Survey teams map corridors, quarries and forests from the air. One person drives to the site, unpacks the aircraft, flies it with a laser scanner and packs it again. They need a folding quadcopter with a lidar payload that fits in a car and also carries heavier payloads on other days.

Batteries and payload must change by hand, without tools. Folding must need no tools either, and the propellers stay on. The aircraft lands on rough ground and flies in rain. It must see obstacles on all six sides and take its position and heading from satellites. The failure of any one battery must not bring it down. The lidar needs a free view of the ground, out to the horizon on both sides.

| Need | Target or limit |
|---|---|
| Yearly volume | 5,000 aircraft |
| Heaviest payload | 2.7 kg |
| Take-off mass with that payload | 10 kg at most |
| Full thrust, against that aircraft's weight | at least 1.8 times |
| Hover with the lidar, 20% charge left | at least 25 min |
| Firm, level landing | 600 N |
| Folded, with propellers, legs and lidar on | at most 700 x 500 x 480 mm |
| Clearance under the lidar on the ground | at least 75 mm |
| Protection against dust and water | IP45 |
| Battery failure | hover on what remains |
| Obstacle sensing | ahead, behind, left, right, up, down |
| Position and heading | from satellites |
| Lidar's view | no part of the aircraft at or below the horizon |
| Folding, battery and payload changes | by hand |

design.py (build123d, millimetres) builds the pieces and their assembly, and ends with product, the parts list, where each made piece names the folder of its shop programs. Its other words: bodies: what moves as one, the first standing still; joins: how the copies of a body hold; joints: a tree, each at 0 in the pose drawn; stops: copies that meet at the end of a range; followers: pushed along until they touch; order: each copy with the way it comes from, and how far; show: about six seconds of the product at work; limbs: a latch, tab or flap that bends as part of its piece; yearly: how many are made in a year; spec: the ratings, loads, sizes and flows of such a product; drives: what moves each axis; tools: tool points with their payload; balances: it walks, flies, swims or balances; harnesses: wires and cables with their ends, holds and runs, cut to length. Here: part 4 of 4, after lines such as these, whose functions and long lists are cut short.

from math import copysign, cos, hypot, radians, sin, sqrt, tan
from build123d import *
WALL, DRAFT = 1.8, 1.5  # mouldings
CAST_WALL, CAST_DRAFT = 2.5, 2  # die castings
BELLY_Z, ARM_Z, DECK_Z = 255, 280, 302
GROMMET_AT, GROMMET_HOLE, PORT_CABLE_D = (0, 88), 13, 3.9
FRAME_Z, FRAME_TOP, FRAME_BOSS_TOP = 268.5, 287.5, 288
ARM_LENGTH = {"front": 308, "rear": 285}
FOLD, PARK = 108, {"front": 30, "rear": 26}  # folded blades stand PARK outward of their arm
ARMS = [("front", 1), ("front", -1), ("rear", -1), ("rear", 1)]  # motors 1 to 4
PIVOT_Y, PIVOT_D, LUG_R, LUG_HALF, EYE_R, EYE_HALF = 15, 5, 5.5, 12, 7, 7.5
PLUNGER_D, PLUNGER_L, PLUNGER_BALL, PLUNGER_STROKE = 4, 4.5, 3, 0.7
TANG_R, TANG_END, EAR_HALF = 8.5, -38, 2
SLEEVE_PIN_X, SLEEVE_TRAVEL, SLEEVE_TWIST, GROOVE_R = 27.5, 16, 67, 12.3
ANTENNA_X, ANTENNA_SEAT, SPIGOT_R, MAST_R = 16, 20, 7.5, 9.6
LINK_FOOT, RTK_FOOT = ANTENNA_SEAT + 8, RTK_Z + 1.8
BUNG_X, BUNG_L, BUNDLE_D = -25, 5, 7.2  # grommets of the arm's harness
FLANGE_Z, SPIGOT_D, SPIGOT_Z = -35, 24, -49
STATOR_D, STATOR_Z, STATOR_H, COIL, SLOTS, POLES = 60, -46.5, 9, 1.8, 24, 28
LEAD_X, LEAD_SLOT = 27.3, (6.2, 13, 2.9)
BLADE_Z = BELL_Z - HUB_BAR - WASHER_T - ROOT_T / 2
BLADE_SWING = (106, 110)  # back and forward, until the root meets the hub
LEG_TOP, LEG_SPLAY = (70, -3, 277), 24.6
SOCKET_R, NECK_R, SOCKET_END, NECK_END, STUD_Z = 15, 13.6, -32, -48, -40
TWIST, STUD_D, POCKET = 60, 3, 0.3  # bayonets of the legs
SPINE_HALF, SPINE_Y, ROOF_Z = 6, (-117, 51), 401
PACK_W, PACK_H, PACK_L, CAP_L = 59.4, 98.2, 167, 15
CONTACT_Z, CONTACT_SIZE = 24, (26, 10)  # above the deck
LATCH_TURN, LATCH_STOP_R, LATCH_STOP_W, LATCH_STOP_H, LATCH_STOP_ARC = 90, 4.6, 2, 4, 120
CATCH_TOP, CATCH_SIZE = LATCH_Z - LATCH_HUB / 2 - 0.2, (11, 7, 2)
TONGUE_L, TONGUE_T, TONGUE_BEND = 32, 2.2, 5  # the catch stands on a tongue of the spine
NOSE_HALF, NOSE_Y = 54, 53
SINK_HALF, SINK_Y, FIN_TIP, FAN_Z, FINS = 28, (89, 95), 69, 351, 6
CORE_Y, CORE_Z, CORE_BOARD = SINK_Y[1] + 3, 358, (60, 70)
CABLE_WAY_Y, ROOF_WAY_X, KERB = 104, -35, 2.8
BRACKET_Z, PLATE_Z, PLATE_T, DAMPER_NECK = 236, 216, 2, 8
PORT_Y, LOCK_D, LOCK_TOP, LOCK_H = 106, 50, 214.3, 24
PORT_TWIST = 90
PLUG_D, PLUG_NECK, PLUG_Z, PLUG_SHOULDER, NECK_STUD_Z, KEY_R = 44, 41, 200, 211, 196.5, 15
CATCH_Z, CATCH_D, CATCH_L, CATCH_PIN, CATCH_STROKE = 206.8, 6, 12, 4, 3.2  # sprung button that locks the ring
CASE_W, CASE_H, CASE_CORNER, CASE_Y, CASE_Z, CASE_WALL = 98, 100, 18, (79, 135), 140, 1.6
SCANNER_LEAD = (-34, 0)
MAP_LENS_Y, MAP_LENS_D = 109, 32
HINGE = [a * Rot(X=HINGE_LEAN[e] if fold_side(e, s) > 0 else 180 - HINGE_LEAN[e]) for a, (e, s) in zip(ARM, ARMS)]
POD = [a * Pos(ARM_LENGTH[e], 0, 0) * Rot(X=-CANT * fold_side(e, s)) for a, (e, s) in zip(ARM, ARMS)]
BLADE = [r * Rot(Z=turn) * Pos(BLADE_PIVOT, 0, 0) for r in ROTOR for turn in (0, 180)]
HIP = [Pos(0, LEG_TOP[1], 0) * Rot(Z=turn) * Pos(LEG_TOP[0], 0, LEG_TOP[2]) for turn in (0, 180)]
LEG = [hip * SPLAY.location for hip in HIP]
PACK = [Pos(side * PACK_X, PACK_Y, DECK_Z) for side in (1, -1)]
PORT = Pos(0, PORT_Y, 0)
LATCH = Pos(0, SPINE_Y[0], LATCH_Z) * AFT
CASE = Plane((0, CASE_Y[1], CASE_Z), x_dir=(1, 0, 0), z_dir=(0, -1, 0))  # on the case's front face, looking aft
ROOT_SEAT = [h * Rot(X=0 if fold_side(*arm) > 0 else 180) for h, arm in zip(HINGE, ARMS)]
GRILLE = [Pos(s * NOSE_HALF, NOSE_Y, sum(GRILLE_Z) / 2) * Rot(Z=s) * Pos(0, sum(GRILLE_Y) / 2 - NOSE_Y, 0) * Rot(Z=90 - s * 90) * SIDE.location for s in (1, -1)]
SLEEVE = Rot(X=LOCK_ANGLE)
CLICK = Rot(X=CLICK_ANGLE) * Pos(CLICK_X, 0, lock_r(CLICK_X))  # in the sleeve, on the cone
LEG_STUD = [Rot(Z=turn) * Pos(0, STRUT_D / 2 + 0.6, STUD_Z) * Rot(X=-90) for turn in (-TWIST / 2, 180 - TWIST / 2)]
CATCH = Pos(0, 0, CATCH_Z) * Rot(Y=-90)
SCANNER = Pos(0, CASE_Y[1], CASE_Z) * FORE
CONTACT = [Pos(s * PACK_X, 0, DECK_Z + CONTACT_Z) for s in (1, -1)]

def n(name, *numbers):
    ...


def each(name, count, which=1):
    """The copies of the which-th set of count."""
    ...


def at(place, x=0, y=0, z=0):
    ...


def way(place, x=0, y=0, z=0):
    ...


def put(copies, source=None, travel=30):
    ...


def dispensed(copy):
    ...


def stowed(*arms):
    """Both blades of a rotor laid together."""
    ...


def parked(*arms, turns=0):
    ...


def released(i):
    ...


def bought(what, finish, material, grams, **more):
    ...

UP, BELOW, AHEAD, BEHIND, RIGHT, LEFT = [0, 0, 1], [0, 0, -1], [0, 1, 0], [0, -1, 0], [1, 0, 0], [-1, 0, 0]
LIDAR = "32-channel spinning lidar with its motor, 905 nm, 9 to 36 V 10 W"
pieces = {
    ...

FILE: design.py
    "Scanner window": bought(LIDAR, "#0b0b0c plastic", "PC", 30), "Scanner cap": bought(LIDAR, "#3a3b3d paint", "aluminium A380", 45), "Scanner head": bought(LIDAR, "aluminium", "aluminium A380", 200),
    "Mapping camera": bought("mapping camera module 26 MP with 16 mm lens, 5 V 3 W", "#3a3b3d paint", "aluminium 6061-T6", 115),
    "Mapping lens": bought("mapping camera module 26 MP with 16 mm lens, 5 V 3 W", "#62b5b5 plastic", "glass", 2),
    "Navigation unit": bought("inertial navigation module, 3.3 V 1 W", "aluminium", "aluminium 6061-T6", 25),
    "Logger module": bought("Linux system-on-module 28 x 28 with 100BASE-TX, two USB 2.0 ports and SDIO, 3.3 V 1.3 W", "stainless steel", "FR4", 6),
    "Radio module": bought("OFDM video and command radio module, 2.4 and 5.8 GHz, two aerials, 25 dBm, USB and UART, 5 V 2 W", "stainless steel", "FR4", 6),
    "Inertial module": bought("module of two inertial sensors on a weight that floats in foam, 3.3 V", "black plastic", "PC", 12),
}

BELLY_SENSORS = [*each("Belly camera", 2), *each("Belly ranger", 2), *each("Belly beacon", 2), "Belly light-1"]
ROOF_SENSORS = [*each("Vision camera", 10), *each("Ranger", 5), "Top light-1", "Top beacon-1"]
bodies, joints, stops, followers, drives = {"airframe": ["Frame-1"]}, [], [], [], []
joins = [
    ["Stack header-1", "Power board-1", "solder"], ["Stack socket-1", "Flight board-1", "solder"],
    ["Latch insert-1", "Spine-1", "press"], *[[c, "Belly-1", "press"] for c in each("Bracket insert", 4)],  # knurled and melted in
    # sensors and lamps are bedded in their windows in a soft sealant that peels off
    *[[c, "Belly-1", "glue"] for c in BELLY_SENSORS], *[[c, "Top cover-1", "glue"] for c in ROOF_SENSORS],
    ["Pilot camera-1", "Nose-1", "glue"], ["Mapping camera-1", "Payload case-1", "glue"],
    # the screwed seams close on a dispensed bead of the same sealant; the boards are lacquered, and hull and pods drain
    ["Hull sealant-1", "Belly-1", "glue"], ["Nose sealant-1", "Deck-1", "glue"], ["Roof sealant-1", "Roof tray-1", "glue"],
    ["Button boot-1", "Top cover-1", "glue"], ["Start boot-1", "Payload cover-1", "glue"], *[[c, "Bulkhead-1", "glue"] for c in each("Contact gasket", 2)],
    ["Radio module-1", "Flight board-1", "solder"], ["Inertial module-1", "Flight board-1", "solder"], ["Logger module-1", "Logger board-1", "solder"],
    *[[c, "Belly board-1", "solder"] for c in BELLY_SENSORS],
    *[[c, "Vision board-1", "solder"] for c in [*ROOF_SENSORS, "Power button-1"]],
    ["Vision processor-1", "Core board-1", "solder"], ["Pilot camera-1", "Core board-1", "solder"], ["Processor pad-1", "Heat sink-1", "glue"],
    *[[c, "Belly-1", "glue"] for c in each("Vent mesh", 2)], ["Port cover-1", "Belly-1", "snap"], ["Grommet-1", "Belly-1", "press"],
    *[[c, "Nose-1", "glue"] for c in each("Grille", 2)], *[[f"Grille mesh-{i}", f"Grille-{i}", "glue"] for i in (1, 2)],
    *[[c, plate, "snap"] for c in each("Damper", 4) for plate in ("Payload bracket-1", "Damper plate-1")],
    *[[f"Damper tether-{i}", f"Damper-{i}", "press"] for i in range(1, 5)], ["Port catch-1", "Port plug-1", "press"],
    ["Port contacts-1", "Port plug-1", "glue"], *[[c, "Payload neck-1", "press"] for c in each("Neck pin", 2)],
    ["Payload contacts-1", "Payload neck-1", "glue"], ["Port cover-2", "Payload case-1", "snap"], ["Mapping lens-1", "Mapping camera-1", "glue"],
    ["Cover gasket-1", "Payload cover-1", "glue"],
    ["Navigation unit-1", "Logger board-1", "solder"], ["Start button-1", "Logger board-1", "solder"],
]
order = [put("Frame-1"),
         {"group": "power board", "steps": [put("Power board-1"), put("Stack header-1", UP)]}, put("@power board", UP),
         {"group": "flight board", "steps": [put("Flight board-1"), put("Stack socket-1", BELOW), put(["Radio module-1", "Inertial module-1"], UP)]},
         put(each("Stack pillar", 4), UP), put("@flight board", UP), put(each("Stack screw", 4), UP)]
last_steps = []

for i, ((end, side), h, seat, p) in enumerate(zip(ARMS, HINGE, ROOT_SEAT, POD), 1):
    k = 2 - i % 2
    tube = f"{end.capitalize()} tube-{k}"
    mast = n("Antenna post", k) + n("Link antenna", k) if end == "front" else n("Antenna dish", k) + n("RTK antenna", k) + n("Radome", k)
    blades = each("Blade CCW" if i % 2 else "Blade CW", 2, (i + 1) // 2)
    out, top, under = way(h, x=1), way(p, z=1), way(p, z=-1)
    outer, inner = each("Bearing outer ring", 2, i), each("Bearing inner ring", 2, i)
    bodies[f"arm {i}"] = [tube, *mast, *outer, *each("Clamp screw", 6, i), *each("Motor screw", 4, i), *each("Controller screw", 2, i),
                          *[f"{name}-{i}" for name in ("Knuckle", "Hinge bush", "Tube pin", "Motor pod", "Pod cap", "Pod sealant", "Pod lens", "Speed controller", "Bearing spring washer",
                                                       "Controller pad", "Motor base", "Stator", "Lead grommet", "Pod O-ring", "Tube grommet")]]
    bodies[f"sleeve {i}"] = [f"Lock sleeve-{i}", f"Sleeve pin-{i}", f"Sleeve O-ring-{i}", f"Sleeve plunger-{i}"]
    bodies[f"click {i}"] = [f"Plunger ball-{i}"]
    bodies[f"rotor {i}"] = [*[f"{name}-{i}" for name in ("Motor bell", "Bell mesh", "Motor shaft", "Magnet ring", "Bearing spacer", "Shaft washer", "Shaft screw", "Prop hub", "Hub plate")], *inner,
                            *each("Hub screw", 2, i), *each("Blade screw", 2, i), *each("Blade spring washer", 2, i), *each("Blade washer", 4, i)]
    joins += [[f"Hinge pin-{i}", f"Arm root-{i}", "press"], [f"Hinge bush-{i}", f"Knuckle-{i}", "press"], [f"Sleeve pin-{i}", f"Lock sleeve-{i}", "press"],
              [f"Sleeve plunger-{i}", f"Lock sleeve-{i}", "press"], [f"Tube pin-{i}", f"Knuckle-{i}", "press"], [f"Pod sealant-{i}", f"Motor pod-{i}", "glue"],
              [tube, f"Knuckle-{i}", "glue"], [tube, f"Motor pod-{i}", "glue"], [f"Pod lens-{i}", f"Motor pod-{i}", "glue"],
              [f"Root grommet-{i}", f"Arm root-{i}", "press"], [f"Tube grommet-{i}", tube, "press"], [f"Sleeve O-ring-{i}", f"Lock sleeve-{i}", "press"],
              [f"Lead grommet-{i}", f"Motor base-{i}", "glue"],
              [mast[0], f"Pod cap-{i}", "glue"], *[[c, mast[0], "glue"] for c in mast[1:]],
              [f"Stator-{i}", f"Motor base-{i}", "glue"], [f"Controller pad-{i}", f"Motor base-{i}", "glue"], [f"Magnet ring-{i}", f"Motor bell-{i}", "glue"],
              [f"Bell mesh-{i}", f"Motor bell-{i}", "glue"],
              [f"Motor shaft-{i}", f"Motor bell-{i}", "press"], [outer[0], f"Motor base-{i}", "press"],
              [outer[1], f"Motor base-{i}", "glue"]]  # retaining compound, which sets with the spring's preload on the balls
    joints += [  # the sleeve locks the spread arm; folded, the friction insert holds it against 1.3 N m of its own weight
        {"name": f"fold {i}", "type": "hinge", "on": "airframe", "moves": f"arm {i}", "at": at(h, y=PIVOT_Y), "axis": way(h, z=1), "range": [0, FOLD],
         "after": ({**released(5 - i), f"fold {5 - i}": FOLD} if end == "front" else {}) | released(i), "holds_by": [f"Hinge bush-{i}", f"Hinge pin-{i}"]},
        {"name": f"sleeve {i}", "type": "turn-slide", "on": f"arm {i}", "moves": f"sleeve {i}", "at": at(h, SLEEVE_PIN_X), "axis": out,
         "range": {"turn": [-SLEEVE_TWIST, 0], "slide": [0, SLEEVE_TRAVEL]}, "after": {f"sleeve {i}.turn": -SLEEVE_TWIST}, "holds_by": [f"Sleeve O-ring-{i}", tube]},
        {"name": f"click {i}", "type": "slide", "on": f"sleeve {i}", "moves": f"click {i}", "at": at(h * SLEEVE * CLICK), "axis": way(h * SLEEVE * CLICK, z=1), "range": [0, PLUNGER_STROKE]},
        {"name": f"rotor {i}", "type": "hinge", "on": f"arm {i}", "moves": f"rotor {i}", "at": at(p, z=STATOR_Z), "axis": top}]
    stops += [{"joint": f"fold {i}", "at": angle, "between": [f"Knuckle-{i}", f"Arm root-{i}"]} for angle in (0, FOLD)]
    followers += [{"joint": f"click {i}", "between": [f"Plunger ball-{i}", f"Knuckle-{i}"], "toward": -1}]
    drives += [{"joint": f"rotor {i}", "by": [f"Stator-{i}", f"Magnet ring-{i}"], "rated": 0.7, "peak": 1.4, "speed": 28800}]
    for j, blade in zip((2 * i - 1, 2 * i), blades):
        bodies[f"blade {j}"] = [blade]
        joints += [{"name": f"blade {j}", "type": "hinge", "on": f"rotor {i}", "moves": f"blade {j}", "at": at(BLADE[j - 1], z=BLADE_Z), "axis": top,
                    "range": [-BLADE_SWING[1 - i % 2], BLADE_SWING[i % 2]], "holds_by": [f"Blade washer-{2 * j}", blade]}]
    order += [
        {"group": f"bell {i}", "steps": [put(f"Motor bell-{i}"), put(f"Bell mesh-{i}", top), put(f"Motor shaft-{i}", top), put(f"Magnet ring-{i}", top)]},
        {"group": f"motor {i}", "steps": [
            put(f"Motor base-{i}"), put([outer[0], inner[0]], under), put(f"Lead grommet-{i}", top), put(f"Stator-{i}", under), put(f"@bell {i}", under),
            put([f"Bearing spacer-{i}", f"Bearing spring washer-{i}"], top), put([outer[1], inner[1]], top), put(f"Shaft washer-{i}", top), put(f"Shaft screw-{i}", top),
            put(f"Controller pad-{i}", top), put(f"Speed controller-{i}", top), put(each("Controller screw", 2, i), top)]},
        {"group": f"mast {i}", "steps": [put(mast[0]), put(mast[1], under if end == "front" else top, 80), *[put(c, top, 40) for c in mast[2:]], put(f"Pod cap-{i}", under)]},
        # the arm is built and pinned on the bench; its harness is threaded through the open bores, and the slit grommets follow it
        {"group": f"arm {i}", "steps": [
            put(f"Knuckle-{i}"), put(f"Hinge bush-{i}", way(h, z=1)), put(tube, out), put(f"Tube pin-{i}", way(h, y=1)),
            put(f"Arm root-{i}", way(h, x=-1), 40), put(f"Hinge pin-{i}", way(seat, z=1)), put(f"Sleeve O-ring-{i}", out, 270), put(f"Lock sleeve-{i}", out, 300),
            put(f"Sleeve pin-{i}", way(h * SLEEVE, z=1)), put([f"Sleeve plunger-{i}", f"Plunger ball-{i}"], way(h * SLEEVE * CLICK, z=1)),
            put(f"Motor pod-{i}", under), put(f"Pod lens-{i}", out), put(f"Pod O-ring-{i}", under), put(f"@motor {i}", under), put(each("Motor screw", 4, i), top),
            {"put": [f"Tube grommet-{i}"], "path": [way(p, x=8), way(p, z=30)]}, put(f"Root grommet-{i}", way(h, x=-1), 8),
            dispensed(f"Pod sealant-{i}"), put(f"@mast {i}", top), put(each("Clamp screw", 6, i), top)]},
        put(f"@arm {i}", way(seat, z=1)), put(each("Root screw", 4, i), way(seat, z=1))]
    last_steps += [
        {"group": f"propeller {i}", "steps": [
            put(f"Prop hub-{i}"), put(n("Blade washer", 4 * i - 3, 4 * i - 1), under), put(blades, under), put(n("Blade washer", 4 * i - 2, 4 * i), under),
            put(each("Blade spring washer", 2, i), under), put(f"Hub plate-{i}", under), put(each("Blade screw", 2, i), under)]},
        put(f"@propeller {i}", under), put(each("Hub screw", 2, i), under)]

order += [
    {"group": "belly sensors", "steps": [put("Belly board-1"), put(BELLY_SENSORS, BELOW)]},
    {"group": "belly", "steps": [put("Belly-1"), put(each("Bracket insert", 4), BELOW), put(each("Vent mesh", 2), UP), put(["Port cover-1", "Grommet-1"], BELOW),
                                 put("@belly sensors", UP), put(each("Belly board screw", 4), UP)]},
    put("@belly", BELOW, 40), put(each("Belly screw", 10), BELOW),
    {"group": "port", "steps": [put("Port plug-1"), put("Lock ring-1", UP), put("Port O-ring-1", UP), put("Port contacts-1", UP),
                                {"put": ["Port catch-1", "Port button-1"], "path": [[17, 0, 0], [0, 0, 20]]}, put("Damper plate-1", UP), put(each("Port screw", 4), UP)]},
    {"group": "bracket", "steps": [put("Payload bracket-1"), put(each("Damper", 4), BELOW), put(each("Damper tether", 4), UP, 45)]},
    put("@bracket", BELOW), put(each("Bracket screw", 4), BELOW), put("@port", BELOW), put(each("Tether nut", 4), BELOW),
    {"group": "core", "steps": [put("Core board-1"), put("Vision processor-1", BEHIND), put("Pilot camera-1", AHEAD)]},
    {"group": "cooler", "steps": [put("Heat sink-1"), put("Fan-1", RIGHT), put("Fan duct-1", RIGHT), put(each("Fan screw", 2), RIGHT), put(["Processor pad-1", *each("Core spacer", 4)], AHEAD),
                                  put("@core", AHEAD), put(each("Core screw", 4), AHEAD)]},
    {"group": "deck", "steps": [put("Deck-1"), put("Spine-1", UP), put(each("Spine screw", 3), BELOW), put("Bulkhead-1", UP, 110), put(n("Spine screw", 7, 8), AHEAD),
                                put(each("Contact block", 2), AHEAD), put(each("Contact screw", 4), AHEAD), put(each("Contact gasket", 2), BEHIND),
                                put("@cooler", UP, 110), put(each("Sink screw", 2), BELOW)]},
    dispensed("Hull sealant-1"), put("@deck", UP, 40), put(each("Deck screw", 10), UP),
    put("Roof tray-1", UP), put(each("Spine screw", 3, 2) + each("Sink screw", 2, 2), UP),
    {"group": "vision", "steps": [put("Vision board-1"), put([*ROOF_SENSORS, "Power button-1"], UP)]},
    {"group": "lid", "steps": [put("Top cover-1"), put("Button boot-1", BELOW)]},
    put("@vision", UP), dispensed("Roof sealant-1"), put("@lid", UP), put(each("Top screw", 8), UP),
    {"group": "nose", "steps": [put("Nose-1"), *[put(f"{name}-{i}", way(place, z=-1), 10) for i, place in enumerate(GRILLE, 1) for name in ("Grille", "Grille mesh")]]},
    dispensed("Nose sealant-1"), put("@nose", AHEAD, 100), put(each("Nose screw", 4), BEHIND),
    put("Latch insert-1", BEHIND),
]

for i, (hip, leg, pack) in enumerate(zip(HIP, LEG, PACK), 1):
    up, down = way(leg, z=1), way(leg, z=-1)
    foam = [*each("Cell pad", 2, i), *each("End pad", 4, i), *each("Cell cradle", 3, i)]
    bodies[f"leg {i}"] = [*[f"{name}-{i}" for name in ("Strut", "Leg ferrule", "Collar O-ring", "Tee", "Tee pin", "Skid")], *each("Foot", 2, i)]
    bodies[f"collar {i}"] = [f"Leg collar-{i}"]
    bodies[f"pack {i}"] = [*[f"{name}-{i}" for name in ("Pack case", "Pack cap", "Cells", "Pack board", "Pack socket")], *foam]
    joins += [*[[c, f"Leg socket-{i}", "press"] for c in each("Leg pin", 2, i)], [f"Leg ferrule-{i}", f"Strut-{i}", "glue"], [f"Strut-{i}", f"Tee-{i}", "glue"],
              [f"Skid-{i}", f"Tee-{i}", "glue"], [f"Tee pin-{i}", f"Tee-{i}", "press"], *[[c, f"Skid-{i}", "press"] for c in each("Foot", 2, i)],
              [f"Pack cap-{i}", f"Pack case-{i}", "weld"],  # ultrasonic, drawn without its energy director
              [f"Cells-{i}", f"Pack board-{i}", "solder"], [f"Pack socket-{i}", f"Pack board-{i}", "solder"],
              [f"Pack socket-{i}", f"Pack cap-{i}", "glue"], *[[c, f"Cells-{i}", "glue"] for c in foam]]
    joints += [
        {"name": f"leg {i}", "type": "slide", "on": "airframe", "moves": f"leg {i}", "at": at(leg, z=STUD_Z), "axis": down, "range": [0, 50], "comes_out": True, "lifted": True,
         "after": {f"collar {i}.turn": TWIST}, "holds_by": [f"Leg collar-{i}", f"Leg pin-{2 * i}"]},
        {"name": f"collar {i}", "type": "turn-slide", "on": f"leg {i}", "moves": f"collar {i}", "at": at(leg, z=STUD_Z), "axis": down,
         "range": {"turn": [0, TWIST], "slide": [-POCKET, 0]}, "after": {f"collar {i}.slide": -POCKET}, "holds_by": [f"Collar O-ring-{i}", f"Leg collar-{i}"]},
        {"name": f"pack {i}", "type": "slide", "on": "airframe", "moves": f"pack {i}", "at": at(pack, 0, PACK_L / 2, PACK_H / 2), "axis": BEHIND, "range": [0, 170], "comes_out": True,
         "after": {"latch catch": TONGUE_BEND, "latch": LATCH_TURN}, "holds_by": ["Latch-1", f"Pack case-{i}"]}]
    order += [
        put(f"Leg socket-{i}", way(hip, x=1)), put(each("Leg screw", 2, i), way(hip, x=1)),
        {"group": f"strut {i}", "steps": [put(f"Strut-{i}"), put(f"Leg ferrule-{i}", up, 60), put(f"Collar O-ring-{i}", down, 240)]},
        {"group": f"skid {i}", "steps": [put(f"Tee-{i}"), put(f"Skid-{i}", AHEAD, 200), put(f"Foot-{2 * i - 1}", AHEAD), put(f"Foot-{2 * i}", BEHIND)]},
        # the socket gets its pins on the bench; the leg is bonded there with its collar on, then plugged in whole and locked
        put(f"@strut {i}", down, 60), put(f"Leg collar-{i}", down, 260), *[put(c, way(leg * place, z=1), 8) for c, place in zip(each("Leg pin", 2, i), LEG_STUD)],
        put(f"@skid {i}", down, 40), put(f"Tee pin-{i}", way(leg, x=1))]
    last_steps += [
        {"group": f"pack {i}", "steps": [put(f"Cells-{i}"), put(f"Cell pad-{2 * i - 1}", RIGHT), put(f"Cell pad-{2 * i}", LEFT), put(each("End pad", 4, i)[:3], UP),
                                         put(f"End pad-{4 * i}", AHEAD), put(each("Cell cradle", 3, i), [0, -1, -1]), put(f"Pack board-{i}", AHEAD),
                                         put(f"Pack socket-{i}", AHEAD), put(f"Pack case-{i}", BEHIND, 160), put(f"Pack cap-{i}", AHEAD)]},
        put(f"@pack {i}", BEHIND, 180)]

SCANNER_PARTS = ["Scanner base-1", "Scanner window-1", "Scanner cap-1"]
bodies["latch"], bodies["lock ring"], bodies["port button"] = ["Latch-1"], ["Lock ring-1"], ["Port button-1"]
bodies["payload"] = [*[f"{name}-1" for name in ("Payload case", "Payload cover", "Cover gasket", "Payload neck", "Payload contacts", "Mapping camera", "Mapping lens", "Logger board",
                                                "Logger module", "Navigation unit", "Start button", "Start boot")],
                     *SCANNER_PARTS, "Port cover-2", *each("Neck pin", 2), *each("Neck screw", 4), *each("Cover screw", 4), *each("Scanner screw", 4), *each("Camera screw", 2),
                     *each("Logger pillar", 3), *each("Logger screw", 3)]
bodies["scanner head"] = ["Scanner head-1"]
joints += [  # no switch reports an open latch to the flight controller
    {"name": "latch", "type": "hinge", "on": "airframe", "moves": "latch", "at": at(LATCH), "axis": BEHIND, "range": [0, LATCH_TURN],
     "after": {"latch catch": TONGUE_BEND}, "holds_by": ["Latch spring washer-1", "Latch-1"]},
    {"name": "port button", "type": "slide", "on": "airframe", "moves": "port button", "at": at(PORT * CATCH, z=PLUG_D / 2), "axis": RIGHT, "range": [0, CATCH_STROKE], "holds_by": "hand"},
    {"name": "port lock", "type": "hinge", "on": "airframe", "moves": "lock ring", "at": at(PORT, z=PLUG_SHOULDER), "axis": UP, "range": [0, PORT_TWIST],
     "after": {"port button": CATCH_STROKE}, "holds_by": ["Port O-ring-1", "Lock ring-1"]},
    {"name": "payload", "type": "slide", "on": "airframe", "moves": "payload", "at": at(PORT, z=NECK_STUD_Z), "axis": BELOW, "range": [0, 20],
     "after": {"port button": CATCH_STROKE, "port lock": PORT_TWIST}, "comes_out": True, "holds_by": ["Lock ring-1", "Neck pin-1"]},  # once the ring is open a hand holds it
    {"name": "scanner", "type": "hinge", "on": "payload", "moves": "scanner head", "at": at(SCANNER, z=50), "axis": AHEAD}]
stops += [*[{"joint": "latch", "at": angle, "between": ["Latch-1", "Spine-1"]} for angle in (0, LATCH_TURN)],
          {"joint": "payload", "at": 0, "between": ["Payload neck-1", "Port plug-1"]}]
limbs = [{"name": "latch catch", "of": "Spine-1", "box": [[-7, SPINE_Y[0] - 3, CATCH_TOP - TONGUE_L + 1], [7, SPINE_Y[0] + TONGUE_T + 1, CATCH_TOP + 0.6]],
          "at": [0, SPINE_Y[0] + TONGUE_T / 2, CATCH_TOP - TONGUE_L + 1], "axis": LEFT, "range": [0, TONGUE_BEND]}]
drives += [{"joint": "scanner", "by": ["Scanner base-1", "Scanner head-1"], "rated": 0.02, "peak": 0.05, "speed": 7200}]
order += [
    *last_steps, put("Latch-1", BEHIND), *[put(c, BEHIND) for c in each("Latch spring washer", 2)], put("Latch screw-1", BEHIND),
    {"group": "logger", "steps": [put("Logger board-1"), put(["Navigation unit-1", "Logger module-1"], AHEAD), put("Start button-1", BEHIND)]},
    {"group": "cover", "steps": [put("Payload cover-1"), put(["Cover gasket-1", "Start boot-1"], AHEAD)]},
    {"group": "payload", "steps": [
        put("Payload case-1"), put([*SCANNER_PARTS, "Scanner head-1"], AHEAD), put(each("Scanner screw", 4), BEHIND, 70),
        put("Payload neck-1", UP), put(each("Neck screw", 4), UP), put("Payload contacts-1", UP),
        {"put": ["Mapping camera-1", "Mapping lens-1"], "path": [[0, 0, 4], [0, -60, 0]]}, put(each("Camera screw", 2), BEHIND, 60),
        put(each("Logger pillar", 3), BEHIND, 60), put("@logger", BEHIND, 40), put(each("Logger screw", 3), BEHIND),
        put("@cover", BEHIND), put(each("Cover screw", 4), BEHIND), put("Port cover-2", RIGHT)]},
    # the pins are pressed into the neck on the bench, and the ring is turned shut under them
    put("@payload", BELOW), put("Neck pin-1", RIGHT, 10), put("Neck pin-2", LEFT, 10),
]

# ---- Pin orders of the plugs
def lanes(name):
    """The clock pair and the data pair of a MIPI CSI-2 link."""
    return [f"{name}_{lane}{pole}" for lane in "CD" for pole in "PN"]


PACK_PINS = ["PACK", "SDA", "BUTTON", "SCL", "GND"]
STACK_PINS = [*["+5V"] * 4, *["GND"] * 4, "VSENSE", "PAY_PPS", "PAY_TX", "PAY_RX"]
BELLY_PINS = ["+5V", "GND", "SDA", "SCL", *lanes("DOWN"), "USB_DP", "USB_DM"]
CORE_PINS = [*["+5V"] * 3, *["GND"] * 3, *lanes("DOWN"), "VIDEO_DP", "VIDEO_DM", "CORE_SDA", "CORE_SCL"]
ROOF_PINS = ["+5V", "+5V", "GND", "GND", *lanes("AFT"), *lanes("FORE"), "SDA", "SCL", "BUTTON"]
PAYLOAD_PINS = ["+17V", "+17V", "GND", "GND", "PAY_TX", "PAY_RX", "PAY_PPS"]
SCANNER_PINS = ["+17V", "GND", "LINE_TXP", "LINE_TXN", "LINE_RXP", "LINE_RXN", "SCAN_TIME", "PAY_PPS"]  # 100BASE-TX
CAMERA_PINS = ["+5V", "GND", "CAMERA_DP", "CAMERA_DM", "SHUTTER", "EXPOSED"]  # USB 2.0
PHASES, PHASE_PITCH = "UVW", 5


# ---- Wiring
# VBAT, 42 to 52.8 V, 20 A in hover and 80 A for seconds: each pack, behind its 60 A fuse and its own switch in the plus lead, by the Battery leads (AWG12)
# and an ideal diode to the Power board, which gives each arm (AWG14) a 30 A fuse. The Power button reaches the packs' controllers, which always have supply,
# by the Roof cable and the Pack signals; they ramp the bus up, or switch it off.
# +17V, 2 A: converter on the Power board, by the Port cable and the Payload inlet to the Logger board, which feeds scanner (17 V) and camera (5 V).
# The port's cable is sized for this payload, not for the 4 A of the heaviest ones
# +5V, 4 A: converter on the Power board, by the Stack header to the Flight board, and on by the Belly, Core and Roof cables. Each board makes its own 3.3 V.
# Motors 1 to 4: a Speed controller in each pod, with its Phase leads; supply, command and aerial share the Arm harness. They are sensorless and have no brakes.
# Cameras, rangers and lamps stand on the Belly, Core and Vision boards; the Core board switches the fan. There is no stop button: a stick command stops the motors.
def socket(copy, number, **words):
    return {"board": copy, "ref": f"J{number}", **words}


def lead(copy, place, out, row, pitch=1.25, **words):
    return {"on": copy, "by": "lead", "at": list(place), "out": out, "row": row, "pitch": pitch, **words}


def link(name, after, a, b, nets, amps, run, holds=None):
    """A one-to-one cable of thin wires; amps is the current in each supply wire."""
    colours = iter(["white", "yellow", "green", "blue", "orange", "grey", "violet", "brown", "pink", "white", "yellow"])
    wires = [[net, f"a.{k}", f"b.{k}", *(("AWG26 silicone red", amps) if net[0] == "+" else ("AWG26 silicone black", amps) if net in ("GND", "FAN") else (f"AWG28 silicone {next(colours)}",))]
             for k, net in enumerate(nets, 1)]
    return {"name": name, "after": after, "ends": {"a": a, "b": b}, "holds": holds or {}, "runs": run, "wires": wires}


harnesses = []
for i, ((end, side), h, p) in enumerate(zip(ARMS, HINGE, POD), 1):
    top, across, mounted = way(p, z=1), way(p, y=1), f"Root screw-{4 * i}"
    aerial, foot_z = (f"Link antenna-{i}", LINK_FOOT) if end == "front" else (f"RTK antenna-{i - 2}", RTK_FOOT)
    harnesses += [
        {"name": f"Phase leads {i}", "after": f"Controller screw-{2 * i}",
         "ends": {"coils": lead(f"Stator-{i}", at(p, LEAD_X, 0, STATOR_Z + STATOR_H + COIL), top, across, 3), "bridge": socket(f"Speed controller-{i}", 1, out=top, by="solder")},
         "runs": [["coils", 87, at(p, 20, 0, -12), "bridge"]],
         "wires": [[f"PHASE_{phase}", f"coils.{k}", f"bridge.{k}", "AWG16 silicone black", 9.5] for k, phase in enumerate(PHASES, 1)]},
        {"name": f"Arm harness {i}", "after": f"Pod O-ring-{i}",  # the feeds are soldered while the motor hangs under its pod
         "ends": {"power": socket("Power board-1", 2 + i, fitted_in_place=True, after=mounted), "signal": socket("Flight board-1", i, fitted_in_place=True, after=mounted),
                  "radio": socket("Flight board-1", 4 + i, exit=[side, 0, 0], after=mounted),
                  "feed": socket(f"Speed controller-{i}", 2, out=top, by="solder"), "command": socket(f"Speed controller-{i}", 3),
                  "aerial": lead(aerial, at(p, ANTENNA_X, 0, foot_z), way(p, z=-1), across)},
         "holds": {"root": {"by": f"Root grommet-{i}", "at": at(h, TANG_END + BUNG_L / 2), "along": way(h, x=1)},
                   "pod": {"by": f"Tube grommet-{i}", "at": at(p, BUNG_X + BUNG_L / 2), "along": way(p, x=1)}},
         "runs": [["power", 73, "root"], {"via": ["signal", 105 if end == "front" else 95, "root"], "cover": "twisted"}, ["radio", 110, "root"],
                  {"via": ["root", ARM_LENGTH[end] + 43, "pod"], "cover": "braid"}, ["pod", 61, "feed"], ["pod", 55, "command"], ["pod", round(foot_z) + 55, "aerial"]],
         "wires": [[f"ARM{i}>VBAT", "power.2", "feed.1", "AWG14 silicone red", 9], ["GND", "power.1", "feed.2", "AWG14 silicone black", 9],
                   [f"MOTOR{i}>MOTOR", "signal.1", "command.1", "AWG28 silicone white"], ["GND", "signal.2", "command.2", "AWG28 silicone black"],
                   ["TELEMETRY", "signal.3", "command.3", "AWG28 silicone yellow"]],
         "cables": [{"kind": "coax", "d": 1.13, "from": "radio", "to": "aerial"}]}]

for i, (place, side) in enumerate(zip(CONTACT, (1, -1)), 1):
    harnesses += [
        {"name": f"Battery leads {i}", "after": "Belly screw-10",
         "ends": {"block": lead(f"Contact block-{i}", at(place, side * 9, NOSE_Y + 6, CONTACT_SIZE[1] / 2), UP, AHEAD, 5), "inlet": socket("Power board-1", i, out=UP, keyed="marked L and R; either way works")},
         "runs": [["block", 110, at(place, -side * 6, NOSE_Y + 6, 24), "inlet"]],
         "wires": [[f"PACK{i}", "block.1", "inlet.2", "AWG12 silicone red", 20], ["GND", "block.2", "inlet.1", "AWG12 silicone black", 20]]},
        link(f"Pack signals {i}", "Sink screw-2", socket("Core board-1", 3 + i, keyed="marked L and R"), lead(f"Contact block-{i}", at(place, 0, NOSE_Y + 15), AHEAD, RIGHT),
             [f"SDA{i}", "BUTTON", f"SCL{i}"], 0, [["a", 65, at(place, 0, CORE_Y + 10, 6), "b"]])]


def twisted(*via):
    return [{"via": ["a", *via, "b"], "cover": "twisted"}]


harnesses += [
    link("Belly cable", "Belly screw-10", socket("Flight board-1", 10), socket("Belly board-1", 1), BELLY_PINS, 0.6, twisted(42)),
    link("Core cable", "Belly screw-10", socket("Flight board-1", 9), socket("Core board-1", 1, after="Deck screw-10"), CORE_PINS, 0.8,
         twisted(92, [0, 70, 291], [0, CABLE_WAY_Y - 2, DECK_Z])),
    link("Roof cable", "Top screw-8", socket("Core board-1", 2), socket("Vision board-1", 1), ROOF_PINS, 0.5, twisted(55, [ROOF_WAY_X - 8, CABLE_WAY_Y - 2, 372])),
    link("Fan lead", "Core screw-4", socket("Core board-1", 3), lead("Fan-1", (SINK_HALF + 5, SINK_Y[0] - 3, FAN_Z + 15), UP, AHEAD), ["+5V", "FAN"], 0.2,
         [["a", 55, [41, 102, 362], [34, 97, 376], "b"]]),
    link("Port cable", "Tether nut-4", socket("Power board-1", 7), lead("Port contacts-1", at(PORT, z=PLUG_Z + 3.5), UP, RIGHT), PAYLOAD_PINS, 0.9,
         [{"via": ["a", 34, "belly", 62, [0, PORT_Y - 1, PLATE_Z + 3], "b"], "cover": "braid"}], {"belly": {"by": "Grommet-1", "at": [*GROMMET_AT, BELLY_Z + WALL / 2], "along": BELOW}}),
    link("Payload inlet", "Logger screw-3", socket("Logger board-1", 1), lead("Payload contacts-1", at(PORT, z=PLUG_Z - 6), BELOW, RIGHT), PAYLOAD_PINS, 0.6, [["a", 42, "b"]]),
    link("Scanner lead", "Logger screw-3", socket("Logger board-1", 2), lead("Scanner base-1", at(CASE.location, *SCANNER_LEAD), BEHIND, RIGHT), SCANNER_PINS, 0.6, twisted(50)),
    link("Camera lead", "Logger screw-3", socket("Logger board-1", 3), lead("Mapping camera-1", (23, MAP_LENS_Y, CASE_Z - 22), RIGHT, AHEAD), CAMERA_PINS, 0.6, twisted(32)),
]


def sleeves(move, value):
    return {f"sleeve {i}.{move}": value for i in range(1, 5)}


product = {
    "name": "Survey quadcopter with lidar payload",
    "yearly": 5000,
    "pieces": pieces, "bodies": bodies, "joins": joins, "joints": joints, "stops": stops, "followers": followers, "limbs": limbs,
    "drives": drives, "order": order, "harnesses": harnesses,
    "tools": [{"on": "Port plug-1", "at": at(PORT, z=PLUG_Z), "payload_kg": 2.7}],
    "balances": True,
    "spec": {"grams": 7300, "volts": 52.8, "ip": 45,
             "loads": [{"on": "Motor base-1", "newtons": 47, "way": UP, "at": at(POD[0], z=FLANGE_Z)},  # a rotor's thrust at 4,800 rpm
                       {"on": "Port plug-1", "newtons": 56, "way": BELOW, "at": at(PORT, z=PLUG_Z)},  # the full payload at full thrust
                       {"on": "Frame-1", "newtons": 600, "way": BELOW, "at": [0, LEG_TOP[1], FRAME_Z + CAST_WALL]}]},  # a firm landing
    "show": [{"move": {**parked(1, 2, 3, 4, turns=4), "scanner": 720}, "seconds": 3.5, "steady": True},
             {"move": {**stowed(1, 2, 3, 4), **sleeves("turn", -SLEEVE_TWIST)}, "seconds": 0.8}, {"move": sleeves("slide", SLEEVE_TRAVEL), "seconds": 0.3},
             {"move": {"fold 3": FOLD, "fold 4": FOLD}, "seconds": 1}, {"move": {"fold 1": FOLD, "fold 2": FOLD}, "seconds": 1}],
}
